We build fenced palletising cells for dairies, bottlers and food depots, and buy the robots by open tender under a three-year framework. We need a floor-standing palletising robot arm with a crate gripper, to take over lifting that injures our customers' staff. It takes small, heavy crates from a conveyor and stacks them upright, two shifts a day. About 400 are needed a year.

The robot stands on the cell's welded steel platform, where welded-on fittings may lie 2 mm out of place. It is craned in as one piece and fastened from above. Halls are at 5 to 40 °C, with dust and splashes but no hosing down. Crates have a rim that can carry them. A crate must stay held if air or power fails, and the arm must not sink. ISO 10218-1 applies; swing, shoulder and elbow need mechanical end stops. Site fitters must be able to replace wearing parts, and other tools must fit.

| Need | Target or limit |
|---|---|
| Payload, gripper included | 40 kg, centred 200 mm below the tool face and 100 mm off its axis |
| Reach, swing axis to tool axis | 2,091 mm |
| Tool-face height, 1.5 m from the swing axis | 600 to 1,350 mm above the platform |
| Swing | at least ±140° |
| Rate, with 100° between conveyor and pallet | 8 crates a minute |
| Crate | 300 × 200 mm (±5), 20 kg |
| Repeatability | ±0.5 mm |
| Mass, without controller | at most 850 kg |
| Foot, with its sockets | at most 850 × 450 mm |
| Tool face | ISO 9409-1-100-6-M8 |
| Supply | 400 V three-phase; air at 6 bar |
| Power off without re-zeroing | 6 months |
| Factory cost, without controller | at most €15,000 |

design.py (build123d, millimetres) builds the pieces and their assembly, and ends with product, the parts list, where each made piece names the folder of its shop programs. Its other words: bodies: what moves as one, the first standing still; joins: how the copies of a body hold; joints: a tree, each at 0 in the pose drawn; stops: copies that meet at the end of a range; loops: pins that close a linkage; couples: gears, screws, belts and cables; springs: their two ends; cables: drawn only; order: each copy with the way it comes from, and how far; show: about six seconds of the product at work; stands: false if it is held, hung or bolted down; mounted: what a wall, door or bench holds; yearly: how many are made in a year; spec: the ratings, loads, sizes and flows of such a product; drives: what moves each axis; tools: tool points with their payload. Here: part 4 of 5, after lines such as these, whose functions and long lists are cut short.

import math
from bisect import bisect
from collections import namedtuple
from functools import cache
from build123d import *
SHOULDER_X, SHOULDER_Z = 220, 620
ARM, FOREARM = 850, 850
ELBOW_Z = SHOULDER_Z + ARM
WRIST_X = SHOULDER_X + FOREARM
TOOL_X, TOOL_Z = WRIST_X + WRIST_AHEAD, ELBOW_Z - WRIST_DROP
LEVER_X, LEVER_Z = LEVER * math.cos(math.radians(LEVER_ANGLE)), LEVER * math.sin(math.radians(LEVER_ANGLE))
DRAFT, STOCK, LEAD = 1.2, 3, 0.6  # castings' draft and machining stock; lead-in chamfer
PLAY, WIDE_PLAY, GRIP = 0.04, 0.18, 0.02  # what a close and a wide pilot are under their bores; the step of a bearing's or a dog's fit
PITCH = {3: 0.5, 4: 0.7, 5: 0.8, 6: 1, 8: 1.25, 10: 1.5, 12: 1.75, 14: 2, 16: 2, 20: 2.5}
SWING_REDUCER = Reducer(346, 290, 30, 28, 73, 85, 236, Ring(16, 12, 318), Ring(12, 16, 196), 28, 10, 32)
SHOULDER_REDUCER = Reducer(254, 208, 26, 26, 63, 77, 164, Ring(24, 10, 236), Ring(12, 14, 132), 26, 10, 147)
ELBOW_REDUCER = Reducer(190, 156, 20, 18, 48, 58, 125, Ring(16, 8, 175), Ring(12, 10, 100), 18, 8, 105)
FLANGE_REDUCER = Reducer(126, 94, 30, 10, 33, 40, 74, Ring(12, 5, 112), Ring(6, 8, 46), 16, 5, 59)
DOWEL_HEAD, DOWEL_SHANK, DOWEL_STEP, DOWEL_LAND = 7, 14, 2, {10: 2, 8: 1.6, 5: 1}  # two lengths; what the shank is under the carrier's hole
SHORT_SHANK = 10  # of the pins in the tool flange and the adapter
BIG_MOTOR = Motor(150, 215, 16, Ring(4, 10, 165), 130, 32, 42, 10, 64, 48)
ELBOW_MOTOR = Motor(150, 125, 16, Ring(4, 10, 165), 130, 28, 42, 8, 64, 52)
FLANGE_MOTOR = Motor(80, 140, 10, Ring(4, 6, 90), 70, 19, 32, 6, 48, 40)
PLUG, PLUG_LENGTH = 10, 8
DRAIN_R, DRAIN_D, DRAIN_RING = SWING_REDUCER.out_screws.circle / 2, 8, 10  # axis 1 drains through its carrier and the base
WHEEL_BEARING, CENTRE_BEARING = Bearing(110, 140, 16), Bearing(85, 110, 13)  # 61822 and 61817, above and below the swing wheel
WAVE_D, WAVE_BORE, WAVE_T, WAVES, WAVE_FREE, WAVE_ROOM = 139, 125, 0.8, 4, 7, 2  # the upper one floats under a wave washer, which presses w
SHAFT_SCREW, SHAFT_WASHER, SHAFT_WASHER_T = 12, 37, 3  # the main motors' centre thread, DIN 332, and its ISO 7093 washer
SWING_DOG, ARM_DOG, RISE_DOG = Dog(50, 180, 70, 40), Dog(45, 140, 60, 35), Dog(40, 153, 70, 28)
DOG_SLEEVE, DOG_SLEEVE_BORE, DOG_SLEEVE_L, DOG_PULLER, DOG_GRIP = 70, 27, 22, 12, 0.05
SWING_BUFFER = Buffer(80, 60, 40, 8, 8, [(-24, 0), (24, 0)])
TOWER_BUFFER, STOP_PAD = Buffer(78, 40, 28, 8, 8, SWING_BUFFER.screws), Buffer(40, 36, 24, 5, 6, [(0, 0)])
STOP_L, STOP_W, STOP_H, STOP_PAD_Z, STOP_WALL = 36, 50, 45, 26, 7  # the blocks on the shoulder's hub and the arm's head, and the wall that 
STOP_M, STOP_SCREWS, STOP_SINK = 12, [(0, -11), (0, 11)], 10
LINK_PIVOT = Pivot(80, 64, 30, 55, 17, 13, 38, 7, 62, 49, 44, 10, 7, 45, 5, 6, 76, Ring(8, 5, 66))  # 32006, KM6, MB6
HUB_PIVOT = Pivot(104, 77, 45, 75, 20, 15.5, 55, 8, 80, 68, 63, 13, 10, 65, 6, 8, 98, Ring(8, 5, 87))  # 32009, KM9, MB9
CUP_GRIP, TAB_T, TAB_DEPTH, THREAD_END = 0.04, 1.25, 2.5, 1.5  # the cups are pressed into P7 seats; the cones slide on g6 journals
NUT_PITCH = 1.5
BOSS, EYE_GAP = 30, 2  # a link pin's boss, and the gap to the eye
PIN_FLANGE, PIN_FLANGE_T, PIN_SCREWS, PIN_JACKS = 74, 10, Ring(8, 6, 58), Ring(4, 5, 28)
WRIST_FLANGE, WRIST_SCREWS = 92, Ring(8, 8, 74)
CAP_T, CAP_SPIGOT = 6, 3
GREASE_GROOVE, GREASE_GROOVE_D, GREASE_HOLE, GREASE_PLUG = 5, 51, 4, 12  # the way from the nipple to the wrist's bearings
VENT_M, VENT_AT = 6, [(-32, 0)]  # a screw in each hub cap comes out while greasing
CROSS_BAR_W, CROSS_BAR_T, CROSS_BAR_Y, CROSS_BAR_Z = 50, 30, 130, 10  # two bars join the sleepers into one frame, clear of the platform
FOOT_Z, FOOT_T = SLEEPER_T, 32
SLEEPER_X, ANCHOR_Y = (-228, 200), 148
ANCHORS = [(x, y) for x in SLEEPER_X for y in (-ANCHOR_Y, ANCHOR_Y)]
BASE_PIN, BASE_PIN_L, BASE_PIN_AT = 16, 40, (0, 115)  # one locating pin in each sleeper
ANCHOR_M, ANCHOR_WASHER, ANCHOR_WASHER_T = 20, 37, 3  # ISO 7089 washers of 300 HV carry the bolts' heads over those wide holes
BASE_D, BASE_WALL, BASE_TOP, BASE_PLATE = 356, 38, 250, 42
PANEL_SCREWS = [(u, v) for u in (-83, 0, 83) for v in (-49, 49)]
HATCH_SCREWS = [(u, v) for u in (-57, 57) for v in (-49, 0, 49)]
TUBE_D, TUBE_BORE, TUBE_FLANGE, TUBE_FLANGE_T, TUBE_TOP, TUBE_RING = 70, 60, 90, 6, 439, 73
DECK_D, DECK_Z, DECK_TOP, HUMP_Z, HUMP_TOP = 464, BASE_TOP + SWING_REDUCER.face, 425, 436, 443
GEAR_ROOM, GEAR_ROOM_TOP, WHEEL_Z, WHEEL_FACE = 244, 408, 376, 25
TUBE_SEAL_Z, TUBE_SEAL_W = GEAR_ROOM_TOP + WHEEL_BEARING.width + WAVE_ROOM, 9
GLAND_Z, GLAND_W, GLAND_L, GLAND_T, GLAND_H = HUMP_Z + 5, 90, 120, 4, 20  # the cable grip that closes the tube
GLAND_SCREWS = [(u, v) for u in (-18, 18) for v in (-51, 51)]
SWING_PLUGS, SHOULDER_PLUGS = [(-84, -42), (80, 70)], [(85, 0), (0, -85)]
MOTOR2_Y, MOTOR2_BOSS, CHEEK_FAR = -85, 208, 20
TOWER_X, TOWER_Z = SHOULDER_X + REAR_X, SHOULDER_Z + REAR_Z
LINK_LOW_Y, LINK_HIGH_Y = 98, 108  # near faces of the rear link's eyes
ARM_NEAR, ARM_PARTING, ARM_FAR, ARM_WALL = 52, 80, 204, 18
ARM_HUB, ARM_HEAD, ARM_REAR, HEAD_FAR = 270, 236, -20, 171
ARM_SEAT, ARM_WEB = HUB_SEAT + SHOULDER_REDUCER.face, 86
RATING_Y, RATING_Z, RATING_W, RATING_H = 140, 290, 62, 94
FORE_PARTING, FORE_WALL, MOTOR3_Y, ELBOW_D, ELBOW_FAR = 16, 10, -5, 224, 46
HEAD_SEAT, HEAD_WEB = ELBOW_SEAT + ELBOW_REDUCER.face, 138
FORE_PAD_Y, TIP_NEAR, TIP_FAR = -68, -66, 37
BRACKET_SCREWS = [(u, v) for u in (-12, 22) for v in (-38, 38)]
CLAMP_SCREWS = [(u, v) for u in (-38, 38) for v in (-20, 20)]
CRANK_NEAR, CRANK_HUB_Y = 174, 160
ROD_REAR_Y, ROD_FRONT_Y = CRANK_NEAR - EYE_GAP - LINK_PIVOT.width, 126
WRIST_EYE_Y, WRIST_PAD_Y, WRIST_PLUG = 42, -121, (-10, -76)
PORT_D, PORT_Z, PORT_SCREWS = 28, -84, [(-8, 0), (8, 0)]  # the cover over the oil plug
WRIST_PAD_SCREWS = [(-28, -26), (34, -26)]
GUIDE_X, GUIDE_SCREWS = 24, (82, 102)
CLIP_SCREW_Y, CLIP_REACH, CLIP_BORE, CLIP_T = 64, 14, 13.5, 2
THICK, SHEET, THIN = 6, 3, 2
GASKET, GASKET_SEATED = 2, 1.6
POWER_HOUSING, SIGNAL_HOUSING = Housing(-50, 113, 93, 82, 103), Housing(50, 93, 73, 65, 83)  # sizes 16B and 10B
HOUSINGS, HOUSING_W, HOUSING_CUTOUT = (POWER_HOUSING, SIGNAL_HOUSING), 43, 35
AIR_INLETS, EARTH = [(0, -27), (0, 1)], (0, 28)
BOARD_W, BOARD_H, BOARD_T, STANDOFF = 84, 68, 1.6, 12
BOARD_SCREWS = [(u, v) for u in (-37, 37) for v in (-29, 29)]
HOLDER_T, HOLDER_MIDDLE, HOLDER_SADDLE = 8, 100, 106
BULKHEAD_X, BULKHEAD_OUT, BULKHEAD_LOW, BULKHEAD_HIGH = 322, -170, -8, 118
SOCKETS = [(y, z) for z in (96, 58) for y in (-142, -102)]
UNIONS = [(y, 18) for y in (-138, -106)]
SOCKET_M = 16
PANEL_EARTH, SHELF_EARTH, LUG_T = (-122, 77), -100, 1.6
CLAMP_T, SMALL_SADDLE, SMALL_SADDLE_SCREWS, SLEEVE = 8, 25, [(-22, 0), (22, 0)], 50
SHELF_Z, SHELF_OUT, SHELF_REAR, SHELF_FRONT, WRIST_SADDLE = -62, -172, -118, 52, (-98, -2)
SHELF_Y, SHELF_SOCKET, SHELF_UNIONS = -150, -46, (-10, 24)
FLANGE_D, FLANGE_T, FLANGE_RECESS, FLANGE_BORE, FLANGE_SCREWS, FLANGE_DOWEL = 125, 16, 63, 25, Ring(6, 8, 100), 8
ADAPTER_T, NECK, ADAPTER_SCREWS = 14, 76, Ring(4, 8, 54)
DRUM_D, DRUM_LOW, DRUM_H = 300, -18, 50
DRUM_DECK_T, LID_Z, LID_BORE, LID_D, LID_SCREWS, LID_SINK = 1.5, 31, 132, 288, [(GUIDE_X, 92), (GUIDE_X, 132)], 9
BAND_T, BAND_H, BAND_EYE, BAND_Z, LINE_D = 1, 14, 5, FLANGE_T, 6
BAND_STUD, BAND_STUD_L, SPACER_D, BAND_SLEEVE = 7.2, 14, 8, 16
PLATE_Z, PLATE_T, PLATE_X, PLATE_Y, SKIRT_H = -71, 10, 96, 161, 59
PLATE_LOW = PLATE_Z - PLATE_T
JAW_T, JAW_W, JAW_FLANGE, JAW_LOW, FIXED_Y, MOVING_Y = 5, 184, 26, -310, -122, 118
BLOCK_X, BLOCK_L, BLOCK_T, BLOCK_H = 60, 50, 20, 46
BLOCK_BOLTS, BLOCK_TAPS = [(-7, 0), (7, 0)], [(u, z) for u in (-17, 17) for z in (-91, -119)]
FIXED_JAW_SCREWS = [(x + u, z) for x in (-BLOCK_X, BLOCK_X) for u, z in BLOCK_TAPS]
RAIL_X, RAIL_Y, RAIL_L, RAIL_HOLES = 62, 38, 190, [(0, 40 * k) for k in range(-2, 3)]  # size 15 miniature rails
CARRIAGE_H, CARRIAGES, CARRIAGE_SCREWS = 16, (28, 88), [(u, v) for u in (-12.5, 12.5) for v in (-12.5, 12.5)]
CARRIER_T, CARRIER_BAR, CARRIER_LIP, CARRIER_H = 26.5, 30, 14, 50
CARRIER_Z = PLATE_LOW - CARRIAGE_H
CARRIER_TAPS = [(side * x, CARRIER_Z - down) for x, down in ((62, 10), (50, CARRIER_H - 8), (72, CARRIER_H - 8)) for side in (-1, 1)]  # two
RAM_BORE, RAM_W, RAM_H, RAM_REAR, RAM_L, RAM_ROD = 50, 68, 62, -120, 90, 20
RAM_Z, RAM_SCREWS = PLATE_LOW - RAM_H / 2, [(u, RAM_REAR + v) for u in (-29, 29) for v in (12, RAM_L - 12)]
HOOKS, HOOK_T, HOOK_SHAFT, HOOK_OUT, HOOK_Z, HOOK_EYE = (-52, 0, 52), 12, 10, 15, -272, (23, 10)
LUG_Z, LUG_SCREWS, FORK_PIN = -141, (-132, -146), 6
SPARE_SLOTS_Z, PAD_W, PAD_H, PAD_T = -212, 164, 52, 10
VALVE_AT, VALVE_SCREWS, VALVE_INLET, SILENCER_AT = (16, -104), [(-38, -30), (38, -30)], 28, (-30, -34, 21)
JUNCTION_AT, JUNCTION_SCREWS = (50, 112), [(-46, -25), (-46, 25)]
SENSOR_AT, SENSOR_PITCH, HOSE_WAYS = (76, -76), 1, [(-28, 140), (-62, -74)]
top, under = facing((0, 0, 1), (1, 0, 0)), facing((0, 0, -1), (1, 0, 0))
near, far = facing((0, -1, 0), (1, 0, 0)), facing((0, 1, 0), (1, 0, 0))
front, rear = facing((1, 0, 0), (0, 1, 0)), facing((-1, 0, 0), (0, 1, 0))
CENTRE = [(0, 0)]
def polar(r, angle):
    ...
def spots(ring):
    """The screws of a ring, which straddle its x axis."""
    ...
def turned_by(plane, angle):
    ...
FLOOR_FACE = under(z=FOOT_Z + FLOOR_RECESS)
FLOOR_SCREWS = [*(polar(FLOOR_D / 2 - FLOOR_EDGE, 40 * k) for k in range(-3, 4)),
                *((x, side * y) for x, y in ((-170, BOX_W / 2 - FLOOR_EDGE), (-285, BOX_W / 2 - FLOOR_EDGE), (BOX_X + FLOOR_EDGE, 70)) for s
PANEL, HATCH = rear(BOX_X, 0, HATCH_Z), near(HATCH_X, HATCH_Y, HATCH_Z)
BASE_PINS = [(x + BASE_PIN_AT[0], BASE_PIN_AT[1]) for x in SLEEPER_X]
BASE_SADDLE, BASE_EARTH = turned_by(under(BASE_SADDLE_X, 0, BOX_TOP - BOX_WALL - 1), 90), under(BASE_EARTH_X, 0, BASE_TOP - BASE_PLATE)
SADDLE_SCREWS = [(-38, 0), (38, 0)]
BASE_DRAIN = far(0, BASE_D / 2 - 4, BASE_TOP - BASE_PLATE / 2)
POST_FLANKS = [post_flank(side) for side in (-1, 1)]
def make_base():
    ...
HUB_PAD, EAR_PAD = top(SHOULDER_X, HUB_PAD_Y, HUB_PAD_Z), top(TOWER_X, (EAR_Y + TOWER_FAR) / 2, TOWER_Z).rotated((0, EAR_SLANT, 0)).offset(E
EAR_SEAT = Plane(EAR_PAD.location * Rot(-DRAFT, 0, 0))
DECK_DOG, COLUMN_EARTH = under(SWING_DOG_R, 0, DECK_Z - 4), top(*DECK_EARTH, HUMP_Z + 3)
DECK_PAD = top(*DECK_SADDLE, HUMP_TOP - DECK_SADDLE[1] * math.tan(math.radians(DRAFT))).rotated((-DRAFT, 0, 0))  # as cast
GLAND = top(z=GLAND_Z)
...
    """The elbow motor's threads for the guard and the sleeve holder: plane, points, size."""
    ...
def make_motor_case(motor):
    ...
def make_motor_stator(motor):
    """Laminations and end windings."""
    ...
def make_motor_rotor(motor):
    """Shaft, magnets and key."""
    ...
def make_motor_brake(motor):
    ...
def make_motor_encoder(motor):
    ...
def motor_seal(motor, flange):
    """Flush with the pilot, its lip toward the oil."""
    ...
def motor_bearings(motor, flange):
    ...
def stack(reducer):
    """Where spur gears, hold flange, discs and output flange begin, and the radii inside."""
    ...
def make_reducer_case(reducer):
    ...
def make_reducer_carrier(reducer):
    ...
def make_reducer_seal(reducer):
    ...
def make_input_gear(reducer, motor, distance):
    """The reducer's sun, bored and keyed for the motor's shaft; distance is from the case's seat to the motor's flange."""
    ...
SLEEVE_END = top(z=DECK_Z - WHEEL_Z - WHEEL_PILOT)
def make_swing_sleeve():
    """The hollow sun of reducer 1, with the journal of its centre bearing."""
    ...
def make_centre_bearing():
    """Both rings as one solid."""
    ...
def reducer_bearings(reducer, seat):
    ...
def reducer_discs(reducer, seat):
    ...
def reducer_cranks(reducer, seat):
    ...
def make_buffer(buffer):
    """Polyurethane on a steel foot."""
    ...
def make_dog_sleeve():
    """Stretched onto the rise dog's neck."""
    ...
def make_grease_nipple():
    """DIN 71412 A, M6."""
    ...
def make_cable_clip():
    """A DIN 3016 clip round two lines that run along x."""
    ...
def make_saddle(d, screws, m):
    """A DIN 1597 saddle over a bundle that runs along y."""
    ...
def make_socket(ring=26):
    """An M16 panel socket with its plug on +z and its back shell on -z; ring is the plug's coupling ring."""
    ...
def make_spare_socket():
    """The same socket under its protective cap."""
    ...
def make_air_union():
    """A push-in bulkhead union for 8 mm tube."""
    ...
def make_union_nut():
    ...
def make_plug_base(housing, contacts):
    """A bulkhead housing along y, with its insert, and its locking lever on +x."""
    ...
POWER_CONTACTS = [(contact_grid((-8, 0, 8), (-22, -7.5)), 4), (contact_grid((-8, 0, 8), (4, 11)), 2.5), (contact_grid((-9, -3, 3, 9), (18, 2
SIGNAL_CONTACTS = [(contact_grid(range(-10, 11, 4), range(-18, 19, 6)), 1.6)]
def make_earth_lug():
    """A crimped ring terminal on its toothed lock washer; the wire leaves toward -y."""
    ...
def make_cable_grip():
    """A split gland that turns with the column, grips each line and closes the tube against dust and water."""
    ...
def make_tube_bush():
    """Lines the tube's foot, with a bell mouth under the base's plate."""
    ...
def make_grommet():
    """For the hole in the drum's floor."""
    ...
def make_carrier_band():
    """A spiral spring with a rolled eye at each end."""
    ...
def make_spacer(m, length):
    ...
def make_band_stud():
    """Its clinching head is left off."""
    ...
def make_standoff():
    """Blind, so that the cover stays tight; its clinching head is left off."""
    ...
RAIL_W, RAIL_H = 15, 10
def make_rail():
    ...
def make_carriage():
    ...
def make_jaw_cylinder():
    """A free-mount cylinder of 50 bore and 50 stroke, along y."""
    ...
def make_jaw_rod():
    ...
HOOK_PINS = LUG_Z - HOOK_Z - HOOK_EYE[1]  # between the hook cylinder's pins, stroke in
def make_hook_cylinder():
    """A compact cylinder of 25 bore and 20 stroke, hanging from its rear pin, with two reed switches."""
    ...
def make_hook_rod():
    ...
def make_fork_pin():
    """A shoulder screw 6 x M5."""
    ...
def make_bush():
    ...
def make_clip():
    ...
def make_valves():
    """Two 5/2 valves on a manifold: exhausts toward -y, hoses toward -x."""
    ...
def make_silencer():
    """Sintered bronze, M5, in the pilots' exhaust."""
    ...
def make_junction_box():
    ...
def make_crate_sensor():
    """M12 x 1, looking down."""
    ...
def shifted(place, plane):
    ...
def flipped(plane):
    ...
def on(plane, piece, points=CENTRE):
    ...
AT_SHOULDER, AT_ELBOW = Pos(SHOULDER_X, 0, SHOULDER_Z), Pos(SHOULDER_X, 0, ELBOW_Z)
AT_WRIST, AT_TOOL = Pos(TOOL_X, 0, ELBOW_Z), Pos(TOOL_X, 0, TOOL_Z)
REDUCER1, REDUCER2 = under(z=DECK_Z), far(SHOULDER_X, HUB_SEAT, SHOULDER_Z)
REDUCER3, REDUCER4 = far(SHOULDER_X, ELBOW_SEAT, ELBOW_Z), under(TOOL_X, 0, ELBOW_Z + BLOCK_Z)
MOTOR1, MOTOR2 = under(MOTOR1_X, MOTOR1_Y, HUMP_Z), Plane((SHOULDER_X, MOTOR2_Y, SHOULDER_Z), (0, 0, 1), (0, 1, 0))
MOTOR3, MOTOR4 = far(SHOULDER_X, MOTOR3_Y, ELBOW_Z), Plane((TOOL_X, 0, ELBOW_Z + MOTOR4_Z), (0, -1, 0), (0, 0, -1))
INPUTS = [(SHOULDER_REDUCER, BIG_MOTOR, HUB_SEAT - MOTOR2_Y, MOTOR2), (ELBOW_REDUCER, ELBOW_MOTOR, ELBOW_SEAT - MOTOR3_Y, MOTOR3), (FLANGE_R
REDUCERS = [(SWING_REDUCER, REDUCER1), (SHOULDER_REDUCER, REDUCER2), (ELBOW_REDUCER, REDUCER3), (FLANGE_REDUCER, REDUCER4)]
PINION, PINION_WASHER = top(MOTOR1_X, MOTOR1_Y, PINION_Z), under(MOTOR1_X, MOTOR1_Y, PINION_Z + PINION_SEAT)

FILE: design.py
# The open sides of the eyes: the rear link's foot and head, the rod's rear and front; the bell crank's hub and the wrist's.
EYES = [near(TOWER_X, LINK_LOW_Y, TOWER_Z), far(TOWER_X, LINK_HIGH_Y + LINK_PIVOT.width, TOWER_Z + ARM),
        far(SHOULDER_X + LEVER_X, ROD_REAR_Y + LINK_PIVOT.width, ELBOW_Z + LEVER_Z), near(WRIST_X + LEVER_X, ROD_FRONT_Y, ELBOW_Z + LEVER_Z)]
HUBS = [near(SHOULDER_X, CRANK_HUB_Y, ELBOW_Z), near(WRIST_X, WRIST_EYE_Y, ELBOW_Z)]
CRANK_SHAFT, WRIST_SHAFT = near(SHOULDER_X, HEAD_WEB, ELBOW_Z), near(WRIST_X, TIP_NEAR, ELBOW_Z)
BUFFERS, STOP_BLOCKS = [*POST_FLANKS, EAR_SEAT], [HUB_PAD, shifted(AT_SHOULDER, ELBOW_STOP)]
STOP_PADS = [*(shifted(HUB_PAD.location, end) for end in STOP_ENDS), shifted(STOP_BLOCKS[1].location, STOP_ENDS[1])]
RISE_STOP = shifted(AT_ELBOW, RISE_SEAT)
PLUGS = [*(top(x, y, HUMP_Z + 3) for x, y in SWING_PLUGS), *(near(SHOULDER_X + x, MOTOR2_Y, SHOULDER_Z + z) for x, z in SHOULDER_PLUGS),
         *(shifted(AT_ELBOW, plug).offset(-1) for plug in ELBOW_PLUGS), shifted(AT_WRIST, WRIST_PLUG_SEAT), shifted(AT_WRIST, WRIST_OUTLET),
         BASE_DRAIN.offset(-1), REDUCER4.offset(FLANGE_REDUCER.face)]
HOLDER = Plane((SHOULDER_X + ELBOW_MOTOR.frame / 2 + HOLDER_T, MOTOR3_Y, ELBOW_Z), (0, -1, 0), (-1, 0, 0))
SADDLES = [DECK_PAD, *(shifted(AT_SHOULDER, seat) for seat in ARM_SADDLE_SEATS), front(HOLDER.origin.X, MOTOR3_Y - HOLDER_MIDDLE, ELBOW_Z + HOLDER_SADDLE), BASE_SADDLE]
CLAMP = shifted(AT_ELBOW, CLAMP_SEAT)
SMALL_SADDLES = [turned_by(CLAMP.offset(CLAMP_T), 90), turned_by(near(TOOL_X + WRIST_SADDLE[0], WRIST_PAD_Y - SHEET, ELBOW_Z + WRIST_SADDLE[1]), 90)]
PLATE_FACE, COVER_FACE = PANEL.offset(GASKET_SEATED + THICK), HATCH.offset(GASKET_SEATED + SHEET)
PANEL_LUG, SHELF_LUG = rear(SHOULDER_X + BULKHEAD_X, PANEL_EARTH[0], ELBOW_Z + PANEL_EARTH[1]), turned_by(top(TOOL_X + SHELF_EARTH, SHELF_Y, ELBOW_Z + SHELF_Z + SHEET), 90)
EARTH_LUGS = [turned_by(flipped(Plane(PLATE_FACE.location * Pos(*EARTH))).offset(THICK), -90), COLUMN_EARTH, PANEL_LUG, turned_by(flipped(PANEL_LUG).offset(SHEET), 180), SHELF_LUG,
              BASE_EARTH, shifted(AT_SHOULDER, ARM_EARTH)]
POWER, SIGNAL = (Plane(PLATE_FACE.location * Pos(housing.u, 0) * Rot(0, 0, angle)) for housing, angle in zip(HOUSINGS, (0, 180)))  # their levers face each other
CABLE_CLIP = shifted(AT_WRIST, CLIP_SEAT)
BOARD = flipped(COVER_FACE).offset(STANDOFF)
PANEL_SOCKETS = [front(SHOULDER_X + BULKHEAD_X + SHEET, y, ELBOW_Z + z) for y, z in SOCKETS]
WRIST_SOCKET = under(TOOL_X + SHELF_SOCKET, SHELF_Y, ELBOW_Z + SHELF_Z)
AIR_UNIONS = [*(Plane(PLATE_FACE.location * Pos(*inlet)) for inlet in AIR_INLETS), *(front(SHOULDER_X + BULKHEAD_X + SHEET, y, ELBOW_Z + z) for y, z in UNIONS),
              *(under(TOOL_X + x, SHELF_Y, ELBOW_Z + SHELF_Z) for x in SHELF_UNIONS)]
RATING = Plane((SHOULDER_X + ARM_HUB / 2 - 0.5, ARM_PARTING, SHOULDER_Z + RATING_Z), (*polar(1, 90 + DRAFT), 0), (*polar(1, DRAFT), 0))
JAWS = [AT_TOOL * Pos(0, FIXED_Y), AT_TOOL * Pos(0, MOVING_Y) * Rot(0, 0, 180)]
HOOK_Y, RAM_Y = -JAW_T - HOOK_OUT, -JAW_T - RAM_OUT


def on_jaw(piece, *planes):
    return [JAWS[0] * plane.location * piece for plane in planes]


def outward(x, y, z):
    return Plane((x, y, z), (0, -1, 0), (-1, 0, 0))


def in_eyes(pivot, eyes, piece):
    """The two bearings of each eye, back to back on its shoulder."""
    first = pivot.seal + 1 + pivot.bearing
    return [plane.location * piece for eye in eyes for plane in (eye.offset(-first), flipped(eye).offset(first + pivot.land))]


def nut_seat(pivot, eye):
    return flipped(eye).offset(pivot.seal + 1 + 2 * pivot.bearing + pivot.land)


def cap_seat(pivot, eye):
    return flipped(eye).offset(pivot.width)


# Each kind of screw: its standard, thread and length, then the faces that its heads bear on, with the places on each.
# Cap screws are of class 12.9, tightened as 10.9 in aluminium. All but the earth studs are set with thread locker, which also seals the plugs and the connector plate's threads.
SCREWS = {
    "Base bolt": ("ISO4762", ANCHOR_M, 70, [(top(z=FOOT_Z + FOOT_T + ANCHOR_WASHER_T), ANCHORS)]),
    "Reducer 1 case screw": ("ISO4762", 12, 45, [(REDUCER1.offset(SWING_REDUCER.flange), spots(SWING_REDUCER.case_screws))]),
    "Reducer 1 carrier screw": ("ISO4762", 16, 65, [(under(z=BASE_TOP - BASE_PLATE), spots(SWING_REDUCER.out_screws))]),
    "Reducer 2 case screw": ("ISO4762", 10, 45, [(REDUCER2.offset(SHOULDER_REDUCER.flange), spots(SHOULDER_REDUCER.case_screws))]),
    "Reducer 2 carrier screw": ("ISO4762", 14, 45, [(far(SHOULDER_X, ARM_WEB, SHOULDER_Z), spots(SHOULDER_REDUCER.out_screws))]),
    "Reducer 3 case screw": ("ISO4762", 8, 35, [(REDUCER3.offset(ELBOW_REDUCER.flange), spots(ELBOW_REDUCER.case_screws))]),
    "Reducer 3 carrier screw": ("ISO4762", 10, 40, [(flipped(CRANK_SHAFT).offset(PIN_FLANGE_T), spots(ELBOW_REDUCER.out_screws))]),
    "Reducer 4 case screw": ("ISO4762", 5, 20, [(REDUCER4.offset(FLANGE_REDUCER.flange), spots(FLANGE_REDUCER.case_screws))]),
    "Reducer 4 carrier screw": ("ISO4762", 8, 35, [(under(TOOL_X, 0, TOOL_Z + FLANGE_T), spots(FLANGE_REDUCER.out_screws))]),
    "Wheel screw": ("ISO4762", 6, 20, [(top(z=WHEEL_Z + WHEEL_WEB), spots(WHEEL_SCREWS))]),
    "Motor screw": ("ISO4762", 10, 30, [(flipped(motor).offset(BIG_MOTOR.flange), spots(BIG_MOTOR.screws)) for motor in (MOTOR1, MOTOR2)]),
    "Motor 3 screw": ("ISO4762", 10, 35, [(flipped(MOTOR3).offset(ELBOW_MOTOR.flange), spots(ELBOW_MOTOR.screws))]),
    "Motor 4 screw": ("ISO4762", 6, 20, [(flipped(MOTOR4).offset(FLANGE_MOTOR.flange), spots(FLANGE_MOTOR.screws))]),
    "Pinion screw": ("ISO4762", SHAFT_SCREW, 25, [(PINION_WASHER.offset(SHAFT_WASHER_T), CENTRE)]),
    "Gear set screw": ("ISO4026", 6, 8, [(shifted(place.location, far(0, motor.shaft / 2 + 8, 20)), CENTRE) for _, motor, _, place in INPUTS]),
    "Stop block screw": ("ISO4762", STOP_M, 50, [(seat.offset(STOP_H - STOP_SINK), STOP_SCREWS) for seat in STOP_BLOCKS]),

    "Stop pad screw": ("ISO4762", STOP_PAD.m, 12, [(seat.offset(STOP_PAD.foot), STOP_PAD.screws) for seat in STOP_PADS]),
    "Cable grip screw": ("ISO4762", 5, 12, [(GLAND.offset(GLAND_T), GLAND_SCREWS)]),
    "Cable clip screw": ("ISO4762", 5, 25, [(CABLE_CLIP.offset(CLIP_T + BAND_SLEEVE), CENTRE)]),
    "Lid screw": ("ISO10642", 4, 16, [(under(TOOL_X + x, y, TOOL_Z + LID_Z), CENTRE) for x, y in LID_SCREWS]),
    "Buffer screw": ("ISO4762", SWING_BUFFER.m, 20, [(seat.offset(SWING_BUFFER.foot), SWING_BUFFER.screws) for seat in BUFFERS]),
    "Oil plug": ("ISO4026", PLUG, PLUG_LENGTH, [(seat, CENTRE) for seat in PLUGS]),
    "Pin screw": ("ISO4762", 6, 25, [(eye.offset(EYE_GAP + BOSS + PIN_FLANGE_T), spots(PIN_SCREWS)) for eye in EYES]),
    "Wrist shaft screw": ("ISO4762", 8, 30, [(WRIST_SHAFT.offset(PIN_FLANGE_T), spots(WRIST_SCREWS))]),
    "Link cap screw": ("ISO4762", 5, 16, [(cap_seat(LINK_PIVOT, eye).offset(CAP_T), spots(LINK_PIVOT.cap_screws)) for eye in EYES]),
    "Hub cap screw": ("ISO4762", 5, 16, [(cap_seat(HUB_PIVOT, hub).offset(CAP_T), spots(HUB_PIVOT.cap_screws)) for hub in HUBS]),
    "Vent screw": ("ISO4026", VENT_M, 6, [(cap_seat(HUB_PIVOT, hub).offset(CAP_T), VENT_AT) for hub in HUBS]),
    "Grease plug": ("ISO4026", GREASE_PLUG, 12, [(WRIST_SHAFT.offset(PIN_FLANGE_T), CENTRE), (nut_seat(HUB_PIVOT, HUBS[1]).offset(HUB_PIVOT.nut + THREAD_END), CENTRE)]),
    "Port cover screw": ("ISO4762", 4, 8, [(shifted(AT_WRIST, PORT_SEAT).offset(THIN), PORT_SCREWS)]),
    "Tower screw": ("ISO7380", 8, 12, [(TOWER_BLANK, CENTRE)]),
    "Floor screw": ("ISO7380", 6, 12, [(FLOOR_FACE.offset(SHEET), FLOOR_SCREWS)]),
    "Plate screw": ("ISO4762", 6, 16, [(PLATE_FACE, PANEL_SCREWS)]),
    "Cover screw": ("ISO4762", 6, 12, [(COVER_FACE, HATCH_SCREWS)]),
    "Plug base screw": ("ISO4762", 4, 10, [(PLATE_FACE.offset(4), HOUSING_SCREWS)]),
    "Earth stud": ("ISO4762", 6, 12, [(PLATE_FACE, [EARTH]), *((seat, CENTRE) for seat in (COLUMN_EARTH.offset(LUG_T), EARTH_LUGS[3].offset(LUG_T), flipped(SHELF_LUG).offset(SHEET))),
                                      *((seat.offset(LUG_T), CENTRE) for seat in EARTH_LUGS[5:])]),
    "Board screw": ("ISO4762", 3, 6, [(BOARD.offset(BOARD_T), BOARD_SCREWS)]),
    "Saddle screw": ("ISO4762", 6, 10, [(seat.offset(2), SADDLE_SCREWS) for seat in SADDLES]),
    "Small saddle screw": ("ISO4762", 5, 8, [(SMALL_SADDLES[0].offset(2), SMALL_SADDLE_SCREWS)]),
    "Wrist saddle screw": ("ISO4762", 5, 12, [(SMALL_SADDLES[1].offset(2), SMALL_SADDLE_SCREWS)]),
    "Guard screw": ("ISO7380", 5, 10, [(shifted(MOTOR3.location, plane).offset(SHEET), points) for plane, points, _ in side_threads(ELBOW_MOTOR)[:2]]),
    "Holder screw": ("ISO4762", 6, 16, [(shifted(MOTOR3.location, plane).offset(HOLDER_T), points) for plane, points, _ in side_threads(ELBOW_MOTOR)[2:]]),
    "Panel screw": ("ISO4762", 6, 12, [(shifted(AT_ELBOW, BRACKET_SEAT).offset(SHEET), BRACKET_SCREWS)]),
    "Clamp plate screw": ("ISO4762", 6, 20, [(CLAMP.offset(CLAMP_T), CLAMP_SCREWS)]),
    "Wrist bracket screw": ("ISO4762", 6, 12, [(shifted(AT_WRIST, WRIST_PAD).offset(SHEET), WRIST_PAD_SCREWS)]),
    "Guide screw": ("ISO4762", 5, 16, [(under(TOOL_X + GUIDE_X, y, ELBOW_Z + GUIDE_PAD.origin.Z - THICK), CENTRE) for y in GUIDE_SCREWS]),
    "Tool screw": ("ISO4762", 8, 30, [(under(TOOL_X, 0, TOOL_Z - ADAPTER_T - THIN), spots(FLANGE_SCREWS))]),
    "Top plate screw": ("ISO4762", 8, 25, [(under(TOOL_X, 0, TOOL_Z + PLATE_LOW), spots(ADAPTER_SCREWS))]),
    "Jaw block screw": ("ISO4762", 6, 55, [(under(TOOL_X + x, y, TOOL_Z + PLATE_LOW - BLOCK_H), BLOCK_BOLTS) for x, y in BLOCK_PLACES]),
    "Rail screw": ("ISO4762", 3, 12, [(under(TOOL_X + x, y, TOOL_Z + PLATE_LOW - RAIL_H + 4.5), RAIL_HOLES) for x, y in RAIL_PLACES]),
    "Carriage screw": ("ISO4762", 3, 30, [(under(TOOL_X + x, y, TOOL_Z + CARRIER_Z - CARRIER_T), CARRIAGE_SCREWS) for x, y in CARRIAGE_PLACES]),
    "Cylinder screw": ("ISO4762", 5, 70, [(under(TOOL_X + x, y, TOOL_Z + PLATE_LOW - RAM_H), CENTRE) for x, y in RAM_SCREWS]),
    "Rod screw": ("ISO4762", 8, 45, [(far(TOOL_X, MOVING_Y + JAW_T, TOOL_Z + RAM_Z), CENTRE)]),
    "Jaw screw": ("ISO4762", 6, 16, [(shifted(JAWS[0], near(y=-JAW_T)), FIXED_JAW_SCREWS),
                                     (shifted(JAWS[1], near(y=-JAW_T)), CARRIER_TAPS)]),
    "Lug screw": ("ISO7380", 5, 12, [(shifted(JAWS[0], far(HOOKS[0], 0, z)), CENTRE) for z in LUG_SCREWS]),
    "Hook set screw": ("ISO4026", 5, 6, [(shifted(JAWS[0], top(x, HOOK_Y, HOOK_Z + HOOK_FLAT + 6)), CENTRE) for x in HOOKS]),
    "Skirt screw": ("ISO7380", 4, 8, [(Plane(AT_TOOL * seat).offset(THIN), points) for seat, points in SKIRT_SEATS]),
    "Valve screw": ("ISO4762", 4, 12, [(top(TOOL_X, 0, TOOL_Z + PLATE_Z + 4), moved(VALVE_SCREWS, VALVE_AT)), (top(TOOL_X, 0, TOOL_Z + PLATE_Z + 3), moved(JUNCTION_SCREWS, JUNCTION_AT))]),
}


def screws(name):
    standard, m, length, seats = SCREWS[name]
    return [copy for seat, points in seats for copy in on(seat, make_screw(standard, m, length), points)]


def diamond_dowel_in(reducer, seat, length=DOWEL_SHANK):
    """The lands lie along the screws' circle, so the head is free toward the axis."""
    return flipped(seat.offset(reducer.face)).location * Pos(reducer.out_screws.circle / 2, 0) * make_diamond_dowel(reducer.dowel, length)


def o_ring(d, face):
    """In the groove of a flange whose face looks along that plane's normal."""
    return face.offset(-0.5).location * make_o_ring(d + 3)


if __name__ == "__main__":
    link_pin, link_cap, hub_cap, stop_block = make_link_pin(), make_link_cap(), make_hub_cap(), make_stop_block()
    wheel_inner, wheel_outer = bearing_rings(WHEEL_BEARING)
    assembly = Compound(children=[
        # base
        *on(top(), make_sleeper(), [(x, 0) for x in SLEEPER_X]),  # Sleeper
        *on(top(sum(SLEEPER_X) / 2, 0, CROSS_BAR_Z), make_cross_bar(), [(0, -CROSS_BAR_Y), (0, CROSS_BAR_Y)]),  # Cross bar
        make_base(),  # Base-1
        *on(top(z=FOOT_Z + FOOT_T), make_base_washer(), ANCHORS),  # Base washer
        *screws("Base bolt"),  # Base bolt
        *on(top(z=FOOT_Z - BASE_PIN_L / 2), make_dowel(BASE_PIN, BASE_PIN_L), BASE_PINS),  # Base pin
        Pos(0, 0, BASE_TOP) * make_cable_tube(),  # Cable tube-1
        o_ring(TUBE_RING, REDUCER1.offset(SWING_REDUCER.face)),  # Tube O-ring-1
        o_ring(DRAIN_RING, under(0, DRAIN_R, BASE_TOP)),  # Drain O-ring-1
        Pos(0, 0, BASE_TOP - BASE_PLATE) * make_tube_bush(),  # Tube bush-1
        FLOOR_FACE.location * make_base_floor(),  # Base floor-1
        *screws("Floor screw"),  # Floor screw
        PANEL.location * make_connector_gasket(),  # Connector gasket-1
        PANEL.offset(GASKET_SEATED).location * make_connector_plate(),  # Connector plate-1
        POWER.location * make_plug_base(POWER_HOUSING, POWER_CONTACTS),  # Base connector-1
        SIGNAL.location * make_plug_base(SIGNAL_HOUSING, SIGNAL_CONTACTS),  # Signal connector-1
        HATCH.location * make_cover_gasket(),  # Cover gasket-1
        HATCH.offset(GASKET_SEATED).location * make_board_cover(),  # Board cover-1
        *on(flipped(COVER_FACE), make_standoff(), BOARD_SCREWS),  # Standoff
        BOARD.location * make_encoder_board(),  # Encoder board-1
        *screws("Plate screw"),  # Plate screw
        *screws("Cover screw"),  # Cover screw
        *screws("Plug base screw"),  # Plug base screw
        *screws("Earth stud"),  # Earth stud
        *[seat.location * make_earth_lug() for seat in EARTH_LUGS],  # Earth lug
        *[seat.offset(LUG_T).location * make_nut(6) for seat in EARTH_LUGS[:5:2]],  # Earth nut
        GLAND.location * make_cable_grip(),  # Cable grip-1
        *screws("Cable grip screw"),  # Cable grip screw
        *screws("Board screw"),  # Board screw
        # axis 1
        REDUCER1.location * make_reducer_case(SWING_REDUCER),  # Reducer 1 case-1
        REDUCER1.location * make_reducer_carrier(SWING_REDUCER),  # Reducer 1 carrier-1
        *reducer_bearings(SWING_REDUCER, REDUCER1),  # Reducer 1 main bearing
        *reducer_discs(SWING_REDUCER, REDUCER1),  # Reducer 1 cycloid disc
        *reducer_cranks(SWING_REDUCER, REDUCER1),  # Reducer 1 crankshaft
        REDUCER1.offset(SWING_REDUCER.nose - 7).location * make_reducer_seal(SWING_REDUCER),  # Reducer 1 lip seal-1
        REDUCER1.location * make_swing_sleeve(),  # Reducer 1 input gear-1
        REDUCER1.offset(stack(SWING_REDUCER).hold).location * make_centre_bearing(),  # Reducer 1 centre bearing-1
        o_ring(SWING_REDUCER.body, flipped(REDUCER1)),  # Reducer 1 O-ring-1
        *screws("Reducer 1 case screw"),  # Reducer 1 case screw
        *screws("Reducer 1 carrier screw"),  # Reducer 1 carrier screw
        Pos(0, 0, WHEEL_Z) * make_swing_wheel(),  # Swing wheel-1
        PINION.location * make_swing_pinion(),  # Swing pinion-1
        PINION_WASHER.location * make_shaft_washer(),  # Pinion washer-1
        *screws("Pinion screw"),  # Pinion screw
        Pos(0, 0, GEAR_ROOM_TOP) * wheel_inner,  # Wheel bearing inner ring-1
        Pos(0, 0, GEAR_ROOM_TOP) * wheel_outer,  # Wheel bearing outer ring-1
        Pos(0, 0, TUBE_SEAL_Z - WAVE_ROOM) * make_wave_washer(),  # Wave washer-1
        *screws("Wheel screw"),  # Wheel screw
        Pos(0, 0, TUBE_SEAL_Z) * lip_seal(TUBE_D, TUBE_FLANGE, TUBE_SEAL_W),  # Tube seal-1
        make_column(),  # Column-1
        *[motor.location * make_motor_case(BIG_MOTOR) for motor in (MOTOR1, MOTOR2)],  # Main motor case
        *[motor.location * make_motor_stator(BIG_MOTOR) for motor in (MOTOR1, MOTOR2)],  # Main motor stator
        *[motor.location * make_motor_rotor(BIG_MOTOR) for motor in (MOTOR1, MOTOR2)],  # Main motor rotor
        *[motor.location * make_motor_brake(BIG_MOTOR) for motor in (MOTOR1, MOTOR2)],  # Main motor brake
        *[motor.location * make_motor_encoder(BIG_MOTOR) for motor in (MOTOR1, MOTOR2)],  # Main motor encoder
        *motor_bearings(BIG_MOTOR, MOTOR1) + motor_bearings(BIG_MOTOR, MOTOR2),  # Main motor bearing
        *[motor_seal(BIG_MOTOR, motor) for motor in (MOTOR1, MOTOR2)],  # Main motor lip seal
        # axis 2
        REDUCER2.location * make_reducer_case(SHOULDER_REDUCER),  # Reducer 2 case-1
        REDUCER2.location * make_reducer_carrier(SHOULDER_REDUCER),  # Reducer 2 carrier-1
        *reducer_bearings(SHOULDER_REDUCER, REDUCER2),  # Reducer 2 main bearing
        *reducer_discs(SHOULDER_REDUCER, REDUCER2),  # Reducer 2 cycloid disc
        *reducer_cranks(SHOULDER_REDUCER, REDUCER2),  # Reducer 2 crankshaft
        REDUCER2.offset(SHOULDER_REDUCER.nose - 7).location * make_reducer_seal(SHOULDER_REDUCER),  # Reducer 2 lip seal-1
        MOTOR2.offset(INPUTS[0][2]).location * make_input_gear(*INPUTS[0][:3]),  # Reducer 2 input gear-1
        o_ring(SHOULDER_REDUCER.body, flipped(REDUCER2)),  # Reducer 2 O-ring-1
        *screws("Reducer 2 case screw"),  # Reducer 2 case screw
        *screws("Reducer 2 carrier screw"),  # Reducer 2 carrier screw
        AT_SHOULDER * make_lower_arm(),  # Lower arm-1
        RATING.location * Pos(RATING_Y - ARM_PARTING, 0) * make_rating_plate(),  # Rating plate-1
        # axis 3
        REDUCER3.location * make_reducer_case(ELBOW_REDUCER),  # Reducer 3 case-1
        REDUCER3.location * make_reducer_carrier(ELBOW_REDUCER),  # Reducer 3 carrier-1
        *reducer_bearings(ELBOW_REDUCER, REDUCER3),  # Reducer 3 main bearing
        *reducer_discs(ELBOW_REDUCER, REDUCER3),  # Reducer 3 cycloid disc
        *reducer_cranks(ELBOW_REDUCER, REDUCER3),  # Reducer 3 crankshaft
        REDUCER3.offset(ELBOW_REDUCER.nose - 7).location * make_reducer_seal(ELBOW_REDUCER),  # Reducer 3 lip seal-1
        MOTOR3.offset(INPUTS[1][2]).location * make_input_gear(*INPUTS[1][:3]),  # Reducer 3 input gear-1
        o_ring(ELBOW_REDUCER.body, flipped(REDUCER3)),  # Reducer 3 O-ring-1
        *screws("Reducer 3 case screw"),  # Reducer 3 case screw
        *screws("Reducer 3 carrier screw"),  # Reducer 3 carrier screw
        MOTOR3.location * make_motor_case(ELBOW_MOTOR),  # Elbow motor case-1
        MOTOR3.location * make_motor_stator(ELBOW_MOTOR),  # Elbow motor stator-1
        MOTOR3.location * make_motor_rotor(ELBOW_MOTOR),  # Elbow motor rotor-1
        MOTOR3.location * make_motor_brake(ELBOW_MOTOR),  # Elbow motor brake-1
        MOTOR3.location * make_motor_encoder(ELBOW_MOTOR),  # Elbow motor encoder-1
        *motor_bearings(ELBOW_MOTOR, MOTOR3),  # Elbow motor bearing
        motor_seal(ELBOW_MOTOR, MOTOR3),  # Elbow motor lip seal-1
        AT_ELBOW * make_forearm(),  # Forearm-1
        AT_ELBOW * NAME_SEAT.location * make_name_plate(),  # Name plate-1
        AT_ELBOW * NIPPLE_SEAT.location * make_grease_nipple(),  # Grease nipple-1
        Pos(MOTOR3.origin) * make_encoder_guard(),  # Encoder guard-1
        *screws("Guard screw"),  # Guard screw
        # axis 4
        REDUCER4.location * make_reducer_case(FLANGE_REDUCER),  # Reducer 4 case-1
        REDUCER4.location * make_reducer_carrier(FLANGE_REDUCER),  # Reducer 4 carrier-1
        *reducer_bearings(FLANGE_REDUCER, REDUCER4),  # Reducer 4 main bearing
        *reducer_discs(FLANGE_REDUCER, REDUCER4),  # Reducer 4 cycloid disc
        *reducer_cranks(FLANGE_REDUCER, REDUCER4),  # Reducer 4 crankshaft
        REDUCER4.offset(FLANGE_REDUCER.nose - 7).location * make_reducer_seal(FLANGE_REDUCER),  # Reducer 4 lip seal-1
        MOTOR4.offset(INPUTS[2][2]).location * make_input_gear(*INPUTS[2][:3]),  # Reducer 4 input gear-1
        o_ring(FLANGE_REDUCER.body, flipped(REDUCER4)),  # Reducer 4 O-ring-1
        *screws("Reducer 4 case screw"),  # Reducer 4 case screw
        *screws("Reducer 4 carrier screw"),  # Reducer 4 carrier screw
        MOTOR4.location * make_motor_case(FLANGE_MOTOR),  # Flange motor case-1
        MOTOR4.location * make_motor_stator(FLANGE_MOTOR),  # Flange motor stator-1
        MOTOR4.location * make_motor_rotor(FLANGE_MOTOR),  # Flange motor rotor-1
        MOTOR4.location * make_motor_brake(FLANGE_MOTOR),  # Flange motor brake-1
        MOTOR4.location * make_motor_encoder(FLANGE_MOTOR),  # Flange motor encoder-1
        *motor_bearings(FLANGE_MOTOR, MOTOR4),  # Flange motor bearing
        motor_seal(FLANGE_MOTOR, MOTOR4),  # Flange motor lip seal-1
        AT_WRIST * make_wrist_housing(),  # Wrist housing-1
        AT_WRIST * PORT_SEAT.location * make_port_cover(),  # Port cover-1
        *screws("Port cover screw"),  # Port cover screw
        AT_TOOL * make_tool_flange(),  # Tool flange-1
        # on all drives
        *[o_ring(BIG_MOTOR.pilot, motor) for motor in (MOTOR1, MOTOR2, MOTOR3)],  # Motor O-ring
        o_ring(FLANGE_MOTOR.pilot, MOTOR4),  # Motor 4 O-ring-1
        *[diamond_dowel_in(*pair) for pair in REDUCERS[:2]],  # Dowel 10
        diamond_dowel_in(*REDUCERS[2]),  # Dowel 8-1
        diamond_dowel_in(*REDUCERS[3], SHORT_SHANK),  # Dowel 5-1
        *[seat.location * make_buffer(SWING_BUFFER) for seat in POST_FLANKS],  # Swing buffer
        EAR_SEAT.location * make_buffer(TOWER_BUFFER),  # Buffer-1
        *screws("Motor screw"),  # Motor screw
        *screws("Motor 3 screw"),  # Motor 3 screw
        *screws("Motor 4 screw"),  # Motor 4 screw
        *screws("Gear set screw"),  # Gear set screw
        *screws("Oil plug"),  # Oil plug
        *screws("Buffer screw"),  # Buffer screw
        DECK_DOG.location * make_stop_dog(),  # Stop dog-1
        AT_SHOULDER * ARM_DOG_SEAT.location * make_arm_dog(),  # Arm dog-1
        RISE_STOP.location * make_rise_dog(),  # Rise dog-1
        RISE_STOP.offset(RISE_DOG.length - RISE_DOG.sunk - DOG_SLEEVE_L).location * make_dog_sleeve(),  # Dog sleeve-1
        *[seat.location * stop_block for seat in STOP_BLOCKS],  # Stop block
        *[seat.location * make_buffer(STOP_PAD) for seat in STOP_PADS],  # Stop pad
        *screws("Stop pad screw"),  # Stop pad screw
        *screws("Stop block screw"),  # Stop block screw
        # the levelling linkage
        Pos(TOWER_X, 0, TOWER_Z) * make_rear_link(),  # Rear link-1
        AT_ELBOW * make_bell_crank(),  # Bell crank-1
        AT_ELBOW * Pos(LEVER_X, 0, LEVER_Z) * make_upper_rod(),  # Upper rod-1
        *[eye.offset(EYE_GAP + BOSS).location * link_pin for eye in EYES],  # Link pin
        CRANK_SHAFT.location * make_crank_shaft(),  # Crank shaft-1
        WRIST_SHAFT.location * make_wrist_shaft(),  # Wrist shaft-1
        *in_eyes(LINK_PIVOT, EYES, make_cup(LINK_PIVOT)),  # Link bearing cup
        *in_eyes(LINK_PIVOT, EYES, make_cone(LINK_PIVOT)),  # Link bearing cone

        *[eye.offset(-LINK_PIVOT.seal).location * make_eye_seal(LINK_PIVOT) for eye in EYES],  # Link seal
        *[nut_seat(LINK_PIVOT, eye).location * make_tab_washer(LINK_PIVOT) for eye in EYES],  # Link tab washer
        *[nut_seat(LINK_PIVOT, eye).offset(TAB_T).location * make_locknut(LINK_PIVOT) for eye in EYES],  # Link locknut
        *[cap_seat(LINK_PIVOT, eye).location * link_cap for eye in EYES],  # Link cap
        *screws("Link cap screw"),  # Link cap screw
        *in_eyes(HUB_PIVOT, HUBS, make_cup(HUB_PIVOT)),  # Hub bearing cup
        *in_eyes(HUB_PIVOT, HUBS, make_cone(HUB_PIVOT)),  # Hub bearing cone
        *[eye.offset(-HUB_PIVOT.seal).location * make_eye_seal(HUB_PIVOT) for eye in HUBS],  # Hub seal
        *[nut_seat(HUB_PIVOT, eye).location * make_tab_washer(HUB_PIVOT) for eye in HUBS],  # Hub tab washer
        *[nut_seat(HUB_PIVOT, eye).offset(TAB_T).location * make_locknut(HUB_PIVOT) for eye in HUBS],  # Hub locknut
        *[cap_seat(HUB_PIVOT, eye).location * hub_cap for eye in HUBS],  # Hub cap
        *screws("Hub cap screw"),  # Hub cap screw
        *screws("Vent screw"),  # Vent screw
        *screws("Grease plug"),  # Grease plug
        *screws("Tower screw"),  # Tower screw
        *screws("Pin screw"),  # Pin screw
        *screws("Wrist shaft screw"),  # Wrist shaft screw
        # the harness's fittings
        HOLDER.location * make_sleeve_holder(),  # Sleeve holder-1
        *[seat.location * make_saddle(SLEEVE, SADDLE_SCREWS, 6) for seat in SADDLES],  # Saddle
        *[seat.location * make_saddle(SMALL_SADDLE, SMALL_SADDLE_SCREWS, 5) for seat in SMALL_SADDLES],  # Small saddle
        AT_ELBOW * make_connector_panel(),  # Connector panel-1
        CLAMP.location * make_clamp_plate(),  # Clamp plate-1
        AT_WRIST * make_wrist_bracket(),  # Wrist bracket-1
        AT_WRIST * make_cable_guide(),  # Cable guide-1
        CABLE_CLIP.location * make_cable_clip(),  # Cable clip-1
        *screws("Cable clip screw"),  # Cable clip screw
        CABLE_CLIP.offset(CLIP_T).location * make_spacer(5, BAND_SLEEVE),  # Band sleeve-1
        AT_TOOL * Pos(0, 0, LID_Z) * make_drum_lid(),  # Drum lid-1
        *on(top(TOOL_X, 0, TOOL_Z + LID_Z + SHEET), make_spacer(4, LID_SPACER), LID_SCREWS),  # Lid spacer
        *screws("Lid screw"),  # Lid screw
        PANEL_SOCKETS[0].location * make_spare_socket(),  # Spare socket-1
        PANEL_SOCKETS[1].location * make_socket(),  # Encoder socket-1
        PANEL_SOCKETS[2].location * make_socket(30),  # Power socket-1
        *[seat.location * make_socket() for seat in (PANEL_SOCKETS[3], WRIST_SOCKET)],  # Socket
        *[flipped(seat).offset(SHEET).location * make_nut(SOCKET_M) for seat in (*PANEL_SOCKETS, WRIST_SOCKET)],  # Socket nut
        *[seat.location * make_air_union() for seat in AIR_UNIONS],  # Air union
        *[flipped(seat).offset(THICK if k < len(AIR_INLETS) else SHEET).location * make_union_nut() for k, seat in enumerate(AIR_UNIONS)],  # Union nut
        *screws("Holder screw"),  # Holder screw
        *screws("Saddle screw"),  # Saddle screw
        *screws("Small saddle screw"),  # Small saddle screw
        *screws("Wrist saddle screw"),  # Wrist saddle screw
        *on(flipped(SMALL_SADDLES[1]).offset(SHEET), make_nut(5), SMALL_SADDLE_SCREWS),  # Saddle nut
        *screws("Panel screw"),  # Panel screw
        *screws("Clamp plate screw"),  # Clamp plate screw
        *screws("Wrist bracket screw"),  # Wrist bracket screw
        *screws("Guide screw"),  # Guide screw
        # the gripper
        AT_TOOL * make_adapter(),  # Adapter-1
        AT_TOOL * Pos(FLANGE_SCREWS.circle / 2, 0) * make_diamond_dowel(FLANGE_DOWEL, SHORT_SHANK),  # Tool dowel-1
        AT_TOOL * Pos(0, 0, -ADAPTER_T - THIN) * make_drum_floor(),  # Drum floor-1
        AT_TOOL * Pos(0, 0, DRUM_LOW) * make_drum_wall(),  # Drum wall-1
        AT_TOOL * Pos(0, 0, FLANGE_T - DRUM_DECK_T) * make_drum_deck(),  # Drum deck-1
        AT_TOOL * Pos(*BAND_EYES[1], FLANGE_T - DRUM_DECK_T) * make_band_stud(),  # Band stud-1
        AT_TOOL * Pos(0, 0, BAND_Z) * make_carrier_band(),  # Carrier band-1
        AT_TOOL * under(*DRUM_WAY, -ADAPTER_T).location * make_grommet(),  # Drum grommet-1
        AT_TOOL * make_top_plate(),  # Top plate-1
        *[AT_TOOL * Rot(0, 0, angle) * make_skirt() for angle in (0, 180)],  # Skirt
        *on(top(TOOL_X, 0, TOOL_Z + PLATE_LOW), make_jaw_block(), BLOCK_PLACES),  # Jaw block
        *[under(TOOL_X + x, y, TOOL_Z + PLATE_LOW).location * make_rail() for x, y in RAIL_PLACES],  # Rail
        *[under(TOOL_X + x, y, TOOL_Z + PLATE_LOW).location * make_carriage() for x, y in CARRIAGE_PLACES],  # Carriage
        AT_TOOL * make_jaw_carrier(),  # Jaw carrier-1
        AT_TOOL * Pos(0, 0, RAM_Z) * make_jaw_cylinder(),  # Jaw cylinder-1
        AT_TOOL * Pos(0, 0, RAM_Z) * make_jaw_rod(),  # Jaw rod-1
        JAWS[0] * make_fixed_jaw(),  # Fixed jaw-1
        JAWS[1] * make_moving_jaw(),  # Moving jaw-1
        JAWS[1] * near(0, PAD_T, JAW_LOW).location * make_jaw_pad(),  # Jaw pad-1
        *on_jaw(make_bush(), front(JAW_W / 2, HOOK_Y, HOOK_Z), rear(-JAW_W / 2, HOOK_Y, HOOK_Z)),  # Bush
        JAWS[0] * Plane((0, HOOK_Y, HOOK_Z), (0, 0, 1), (1, 0, 0)).location * make_hook_shaft(),  # Hook shaft-1
        *on_jaw(make_clip(), front(CLIP_X + 0.05, HOOK_Y, HOOK_Z), rear(-CLIP_X - 0.05, HOOK_Y, HOOK_Z)),  # Clip
        *on_jaw(make_hook(), *(outward(x, HOOK_Y, HOOK_Z) for x in HOOKS)),  # Hook
        JAWS[0] * outward(HOOKS[0], -JAW_T, LUG_Z).location * make_cylinder_lug(),  # Cylinder lug-1
        JAWS[0] * Pos(HOOKS[0], RAM_Y, LUG_Z) * make_hook_cylinder(),  # Hook cylinder-1
        JAWS[0] * Pos(HOOKS[0], RAM_Y, LUG_Z) * make_hook_rod(),  # Hook rod-1
        *on_jaw(make_fork_pin(), front(HOOKS[0] + 11, RAM_Y, LUG_Z), front(HOOKS[0] + 11, RAM_Y, LUG_Z - HOOK_PINS)),  # Fork pin
        AT_TOOL * Pos(*VALVE_AT, PLATE_Z) * make_valves(),  # Valve manifold-1
        AT_TOOL * Pos(*VALVE_AT, PLATE_Z) * rear(*SILENCER_AT).location * make_silencer(),  # Silencer-1
        AT_TOOL * Pos(*JUNCTION_AT, PLATE_Z) * make_junction_box(),  # Junction box-1
        AT_TOOL * Pos(*SENSOR_AT, PLATE_Z) * make_crate_sensor(),  # Crate sensor-1
        *screws("Tool screw"),  # Tool screw
        *screws("Top plate screw"),  # Top plate screw
        *screws("Jaw block screw"),  # Jaw block screw
        *screws("Rail screw"),  # Rail screw
        *screws("Carriage screw"),  # Carriage screw
        *screws("Cylinder screw"),  # Cylinder screw
        *screws("Rod screw"),  # Rod screw
        *screws("Jaw screw"),  # Jaw screw
        *screws("Lug screw"),  # Lug screw
        *screws("Hook set screw"),  # Hook set screw
        *screws("Skirt screw"),  # Skirt screw
        *screws("Valve screw"),  # Valve screw
    ])


# ================================================================ the product
ORANGE, BLACK, GREY, ZINC = "#f2801e paint", "#1c1c1f paint", "#4a5058 paint", "zinc steel"
IRON, ALLOY, SHAFT_STEEL, GEAR_STEEL, PLATE_STEEL = "ductile iron", "aluminium A356", "alloy steel 42CrMo4", "case-hardening steel 16MnCr5", "mild steel S235"  # the alloy castings are heat treated to T6
STAINLESS, ALUMINIUM, SOFT_STEEL = "stainless steel 304", "aluminium 6061-T6", "structural steel S355"
MADE = {
    "Sleeper": (PLATE_STEEL, GREY), "Cross bar": (PLATE_STEEL, GREY), "Base": (IRON, ORANGE), "Column": (IRON, ORANGE), "Lower arm": (IRON, ORANGE), "Forearm": (ALLOY, ORANGE), "Wrist housing": (ALLOY, ORANGE),
    "Rear link": (IRON, ORANGE), "Bell crank": (IRON, ORANGE), "Upper rod": (ALLOY, ORANGE),
    "Link pin": (SHAFT_STEEL, "blackened steel"), "Crank shaft": (SHAFT_STEEL, "blackened steel"), "Wrist shaft": (SHAFT_STEEL, "blackened steel"),
    "Link cap": ("steel C45", "#6d7580 paint"), "Hub cap": ("steel C45", "#6d7580 paint"), "Cable tube": ("steel C45", "steel"), "Tool flange": (SHAFT_STEEL, "blackened steel"),
    "Swing wheel": (GEAR_STEEL, "steel"), "Swing pinion": (GEAR_STEEL, "steel"),
    "Connector plate": (PLATE_STEEL, BLACK), "Board cover": (PLATE_STEEL, "#2c2e33 paint"), "Connector gasket": ("rubber NBR", "black rubber"), "Cover gasket": ("rubber NBR", "black rubber"),
    "Encoder board": ("FR4", "green plastic"), "Rating plate": ("aluminium 5052-H32", "aluminium"), "Encoder guard": (PLATE_STEEL, ZINC), "Sleeve holder": (PLATE_STEEL, BLACK),
    "Connector panel": (PLATE_STEEL, BLACK), "Clamp plate": (PLATE_STEEL, GREY), "Wrist bracket": (PLATE_STEEL, GREY), "Cable guide": (PLATE_STEEL, BLACK),
    "Adapter": (ALUMINIUM, "black anodised aluminium"), "Drum floor": (PLATE_STEEL, ZINC), "Drum wall": (PLATE_STEEL, ZINC), "Top plate": (ALUMINIUM, "aluminium"), "Skirt": (STAINLESS, "stainless steel"),
    "Jaw block": (ALUMINIUM, "aluminium"), "Jaw carrier": (ALUMINIUM, "aluminium"), "Fixed jaw": (STAINLESS, "stainless steel"), "Moving jaw": (STAINLESS, "stainless steel"),
    "Jaw pad": ("rubber NR", "black rubber"), "Hook shaft": (SHAFT_STEEL, "nickel"), "Hook": (STAINLESS, "stainless steel"), "Cylinder lug": (ALUMINIUM, "aluminium"),
    "Base floor": (PLATE_STEEL, BLACK), "Stop block": ("steel C45", "blackened steel"), "Name plate": ("aluminium 5052-H32", "#f2f2ee paint"),
    "Stop dog": (SOFT_STEEL, "blackened steel"), "Arm dog": (SOFT_STEEL, "blackened steel"), "Rise dog": (SOFT_STEEL, "blackened steel"),
    "Drum deck": (PLATE_STEEL, ZINC), "Drum lid": ("aluminium 5052-H32", "aluminium"), "Port cover": (STAINLESS, "stainless steel"),
}
pieces = {name: {"folder": name.lower().replace(" ", "_"), "material": material, "finish": finish} for name, (material, finish) in MADE.items()}
pieces |= {name: {"bought": f"{standard} M{m}x{length}", "finish": "stainless steel" if standard == "ISO7380" else "blackened steel"} for name, (standard, m, length, _) in SCREWS.items()}


def bought(what, finish, grams=None, **more):
    return {"bought": what, "finish": finish, **({"grams": grams} if grams else {}), **more}


def male(d, pitch, z0, z1):
    return {"male": True, "d": d, "pitch": pitch, "from": (0, 0, z0), "to": (0, 0, z1)}


for name, motor, what, grams in (
        ("Main motor", BIG_MOTOR, "AC servomotor 150 frame, 400 V 4.5 kW, 22 N m at 2000 rpm, 4000 rpm at most, 11 A (33 A peak), with shaft oil seal, 24 V 32 N m brake and absolute encoder", (9500, 6600, 4700, 2100, 150, 290)),
        ("Elbow motor", ELBOW_MOTOR, "AC servomotor 150 frame, 400 V 2.3 kW, 11 N m at 2000 rpm, 4000 rpm at most, 6 A (18 A peak), with shaft oil seal, 24 V 16 N m brake and absolute encoder", (5600, 2600, 2300, 2100, 150, 250)),
        ("Flange motor", FLANGE_MOTOR, "AC servomotor 80 frame, 400 V 750 W, 2.4 N m at 3000 rpm, 4000 rpm at most, 2 A (6 A peak), with shaft oil seal, 24 V 3 N m brake and absolute encoder", (1200, 1100, 950, 280, 80, 70))):
    for part, finish, mass in zip(("case", "stator", "rotor", "brake", "encoder", "bearing"), ("#202226 paint", "copper", "steel", "blackened steel", "green plastic", "steel"), grams):
        pieces[f"{name} {part}"] = bought(what, finish, mass)
    pieces[f"{name} lip seal"] = bought(what, "black rubber", material="rubber FKM")
    pieces[f"{name} case"]["threads"] = [thread for plane, points, m in side_threads(motor) for thread in threads(plane, points, m, 10)]
for k, (reducer, _), rating, finish, grams in zip((1, 2, 3, 4), REDUCERS, ("1960 N m, hollow", "1950 N m (4900 to start and stop)", "790 N m (1960 to start and stop)", "120 N m"), ("#3a3c40 paint", "steel", "steel", ORANGE), (
        (19500, 22500, 1800, 2900, 650, 1100), (8700, 10800, 900, 1700, 450, 330), (3800, 4600, 380, 740, 200, 280), (1000, 1350, 130, 220, 60, 160))):
    what = f"cycloidal reducer {reducer.ratio}:1, {rating}, {reducer.outside} mm, with main bearings and seal"
    for part, look, mass in zip(("case", "carrier", "main bearing", "cycloid disc", "crankshaft", "input gear"), (finish, "steel", "chrome", "blackened steel", "steel", "steel"), grams):
        pieces[f"Reducer {k} {part}"] = bought(what, look, mass)
    pieces[f"Reducer {k} lip seal"] = bought(what, "black rubber", material="rubber FKM")
    pieces[f"Reducer {k} O-ring"] = bought(f"ORING {reducer.body + 3}x2", "black rubber", material="rubber NBR")
    pieces[f"Reducer {k} carrier"]["threads"] = threads(top(z=reducer.face), spots(reducer.out_screws), reducer.out_screws.m, reducer.out_depth)
pieces["Reducer 1 centre bearing"] = bought(pieces["Reducer 1 case"]["bought"], "chrome", 270)
pieces["Reducer 4 carrier"]["threads"] += threads(top(z=FLANGE_REDUCER.face), CENTRE, PLUG, 12)
pieces["Main motor rotor"]["threads"] = threads(top(z=BIG_MOTOR.reach), CENTRE, SHAFT_SCREW, 28)
pieces["Reducer 1 input gear"]["threads"] = threads(flipped(SLEEVE_END), spots(WHEEL_SCREWS), WHEEL_SCREWS.m, 13)
for k, (_, motor, distance, _) in enumerate(INPUTS, 2):
    pieces[f"Reducer {k} input gear"]["threads"] = threads(far(0, motor.shaft / 2 + 8, 20 - distance), CENTRE, 6, 8)
for name, pivot, size, nut, grams in (("Link", LINK_PIVOT, 32006, 6, (55, 115)), ("Hub", HUB_PIVOT, 32009, 9, (110, 230))):
    what = f"tapered roller bearing {size}, {pivot.shaft} x {pivot.seat} x {pivot.bearing}"
    pieces |= {f"{name} bearing cup": bought(what, "steel", grams[0]), f"{name} bearing cone": bought(what, "steel", grams[1]),
               f"{name} seal": bought(f"shaft lip seal {pivot.collar} x {pivot.seal_d} x {pivot.seal}", "black rubber", material="rubber NBR"),
               f"{name} tab washer": bought(f"tab washer MB{nut}", "steel"),
               f"{name} locknut": bought(f"bearing locknut KM{nut}", "steel", threads=threads(top(z=pivot.nut), CENTRE, pivot.shaft, pivot.nut, NUT_PITCH))}


def nut_thread(pivot, reach):
    seat = -reach - pivot.seal - 1 - 2 * pivot.bearing - pivot.land
    return [male(pivot.shaft, NUT_PITCH, seat - pivot.nut - THREAD_END, seat + 1.5)]


pieces["Link pin"]["threads"] = nut_thread(LINK_PIVOT, BOSS + EYE_GAP)
pieces["Wrist shaft"]["threads"] = nut_thread(HUB_PIVOT, WRIST_EYE_Y - TIP_NEAR)
pieces["Crank shaft"]["threads"] = nut_thread(HUB_PIVOT, CRANK_HUB_Y - HEAD_WEB)
WHEEL_BEARING_NAME = "deep-groove ball bearing 61822, {} x {} x {}".format(*WHEEL_BEARING)
JAW_CYLINDER, HOOK_CYLINDER = "free-mount air cylinder 50 x 50, 6 bar, with extended rod and two reed switches", "compact air cylinder 25 x 20, 6 bar, with clevises and two reed switches"
RAIL_SET = "linear guide, rail 15 x 190 with two ball carriages"
pieces |= {
    "Tube seal": bought(f"shaft lip seal {TUBE_D} x {TUBE_FLANGE} x {TUBE_SEAL_W}", "black rubber", material="rubber NBR"),
    "Motor O-ring": bought(f"ORING {BIG_MOTOR.pilot + 3}x2", "black rubber", material="rubber NBR"),
    "Tube O-ring": bought(f"ORING {TUBE_RING + 3}x2", "black rubber", material="rubber NBR"),
    "Drain O-ring": bought(f"ORING {DRAIN_RING + 3}x2", "black rubber", material="rubber NBR"),
    "Wheel bearing inner ring": bought(WHEEL_BEARING_NAME, "steel", 290), "Wheel bearing outer ring": bought(WHEEL_BEARING_NAME, "steel", 210),
    "Wave washer": bought(f"wave spring washer for bearings, {WAVE_D} x {WAVE_BORE} x {WAVE_T}, free height {WAVE_FREE}", "blackened steel", 18, material="spring steel", flexible=True),
    "Pinion washer": bought(f"large washer ISO 7093 for M{SHAFT_SCREW}, 300 HV", "steel"), "Base pin": {"bought": f"ISO2338 {BASE_PIN}x{BASE_PIN_L}"},
    "Base washer": {"bought": f"ISO7089 M{ANCHOR_M}", "finish": "blackened steel"},
    "Dog sleeve": bought(f"polyurethane tube buffer {DOG_SLEEVE} x {DOG_SLEEVE_BORE} x {DOG_SLEEVE_L}", "#9a5f1e plastic", 85, material="polyurethane rubber"),
    "Grease nipple": bought("grease nipple DIN 71412 A, M6", ZINC, 3, threads=[male(6, PITCH[6], 0, -5.5)]),
    "Motor 4 O-ring": bought(f"ORING {FLANGE_MOTOR.pilot + 3}x2", "black rubber", material="rubber NBR"),
    **{name: bought(f"diamond locating pin, hardened and ground, head {d - PLAY:g} x {DOWEL_HEAD} with lands of {DOWEL_LAND[d]}, shank {d - DOWEL_STEP} p6 x {length}", "steel")
       for name, d, length in (("Dowel 10", 10, DOWEL_SHANK), ("Dowel 8", 8, DOWEL_SHANK), ("Dowel 5", 5, SHORT_SHANK), ("Tool dowel", FLANGE_DOWEL, SHORT_SHANK))},
    **{name: bought(f"polyurethane stop buffer {size.length} x {size.width} x {size.height} on a steel foot", "#9a5f1e plastic", grams)
       for name, size, grams in (("Swing buffer", SWING_BUFFER, 460), ("Buffer", TOWER_BUFFER, 260), ("Stop pad", STOP_PAD, 85))},
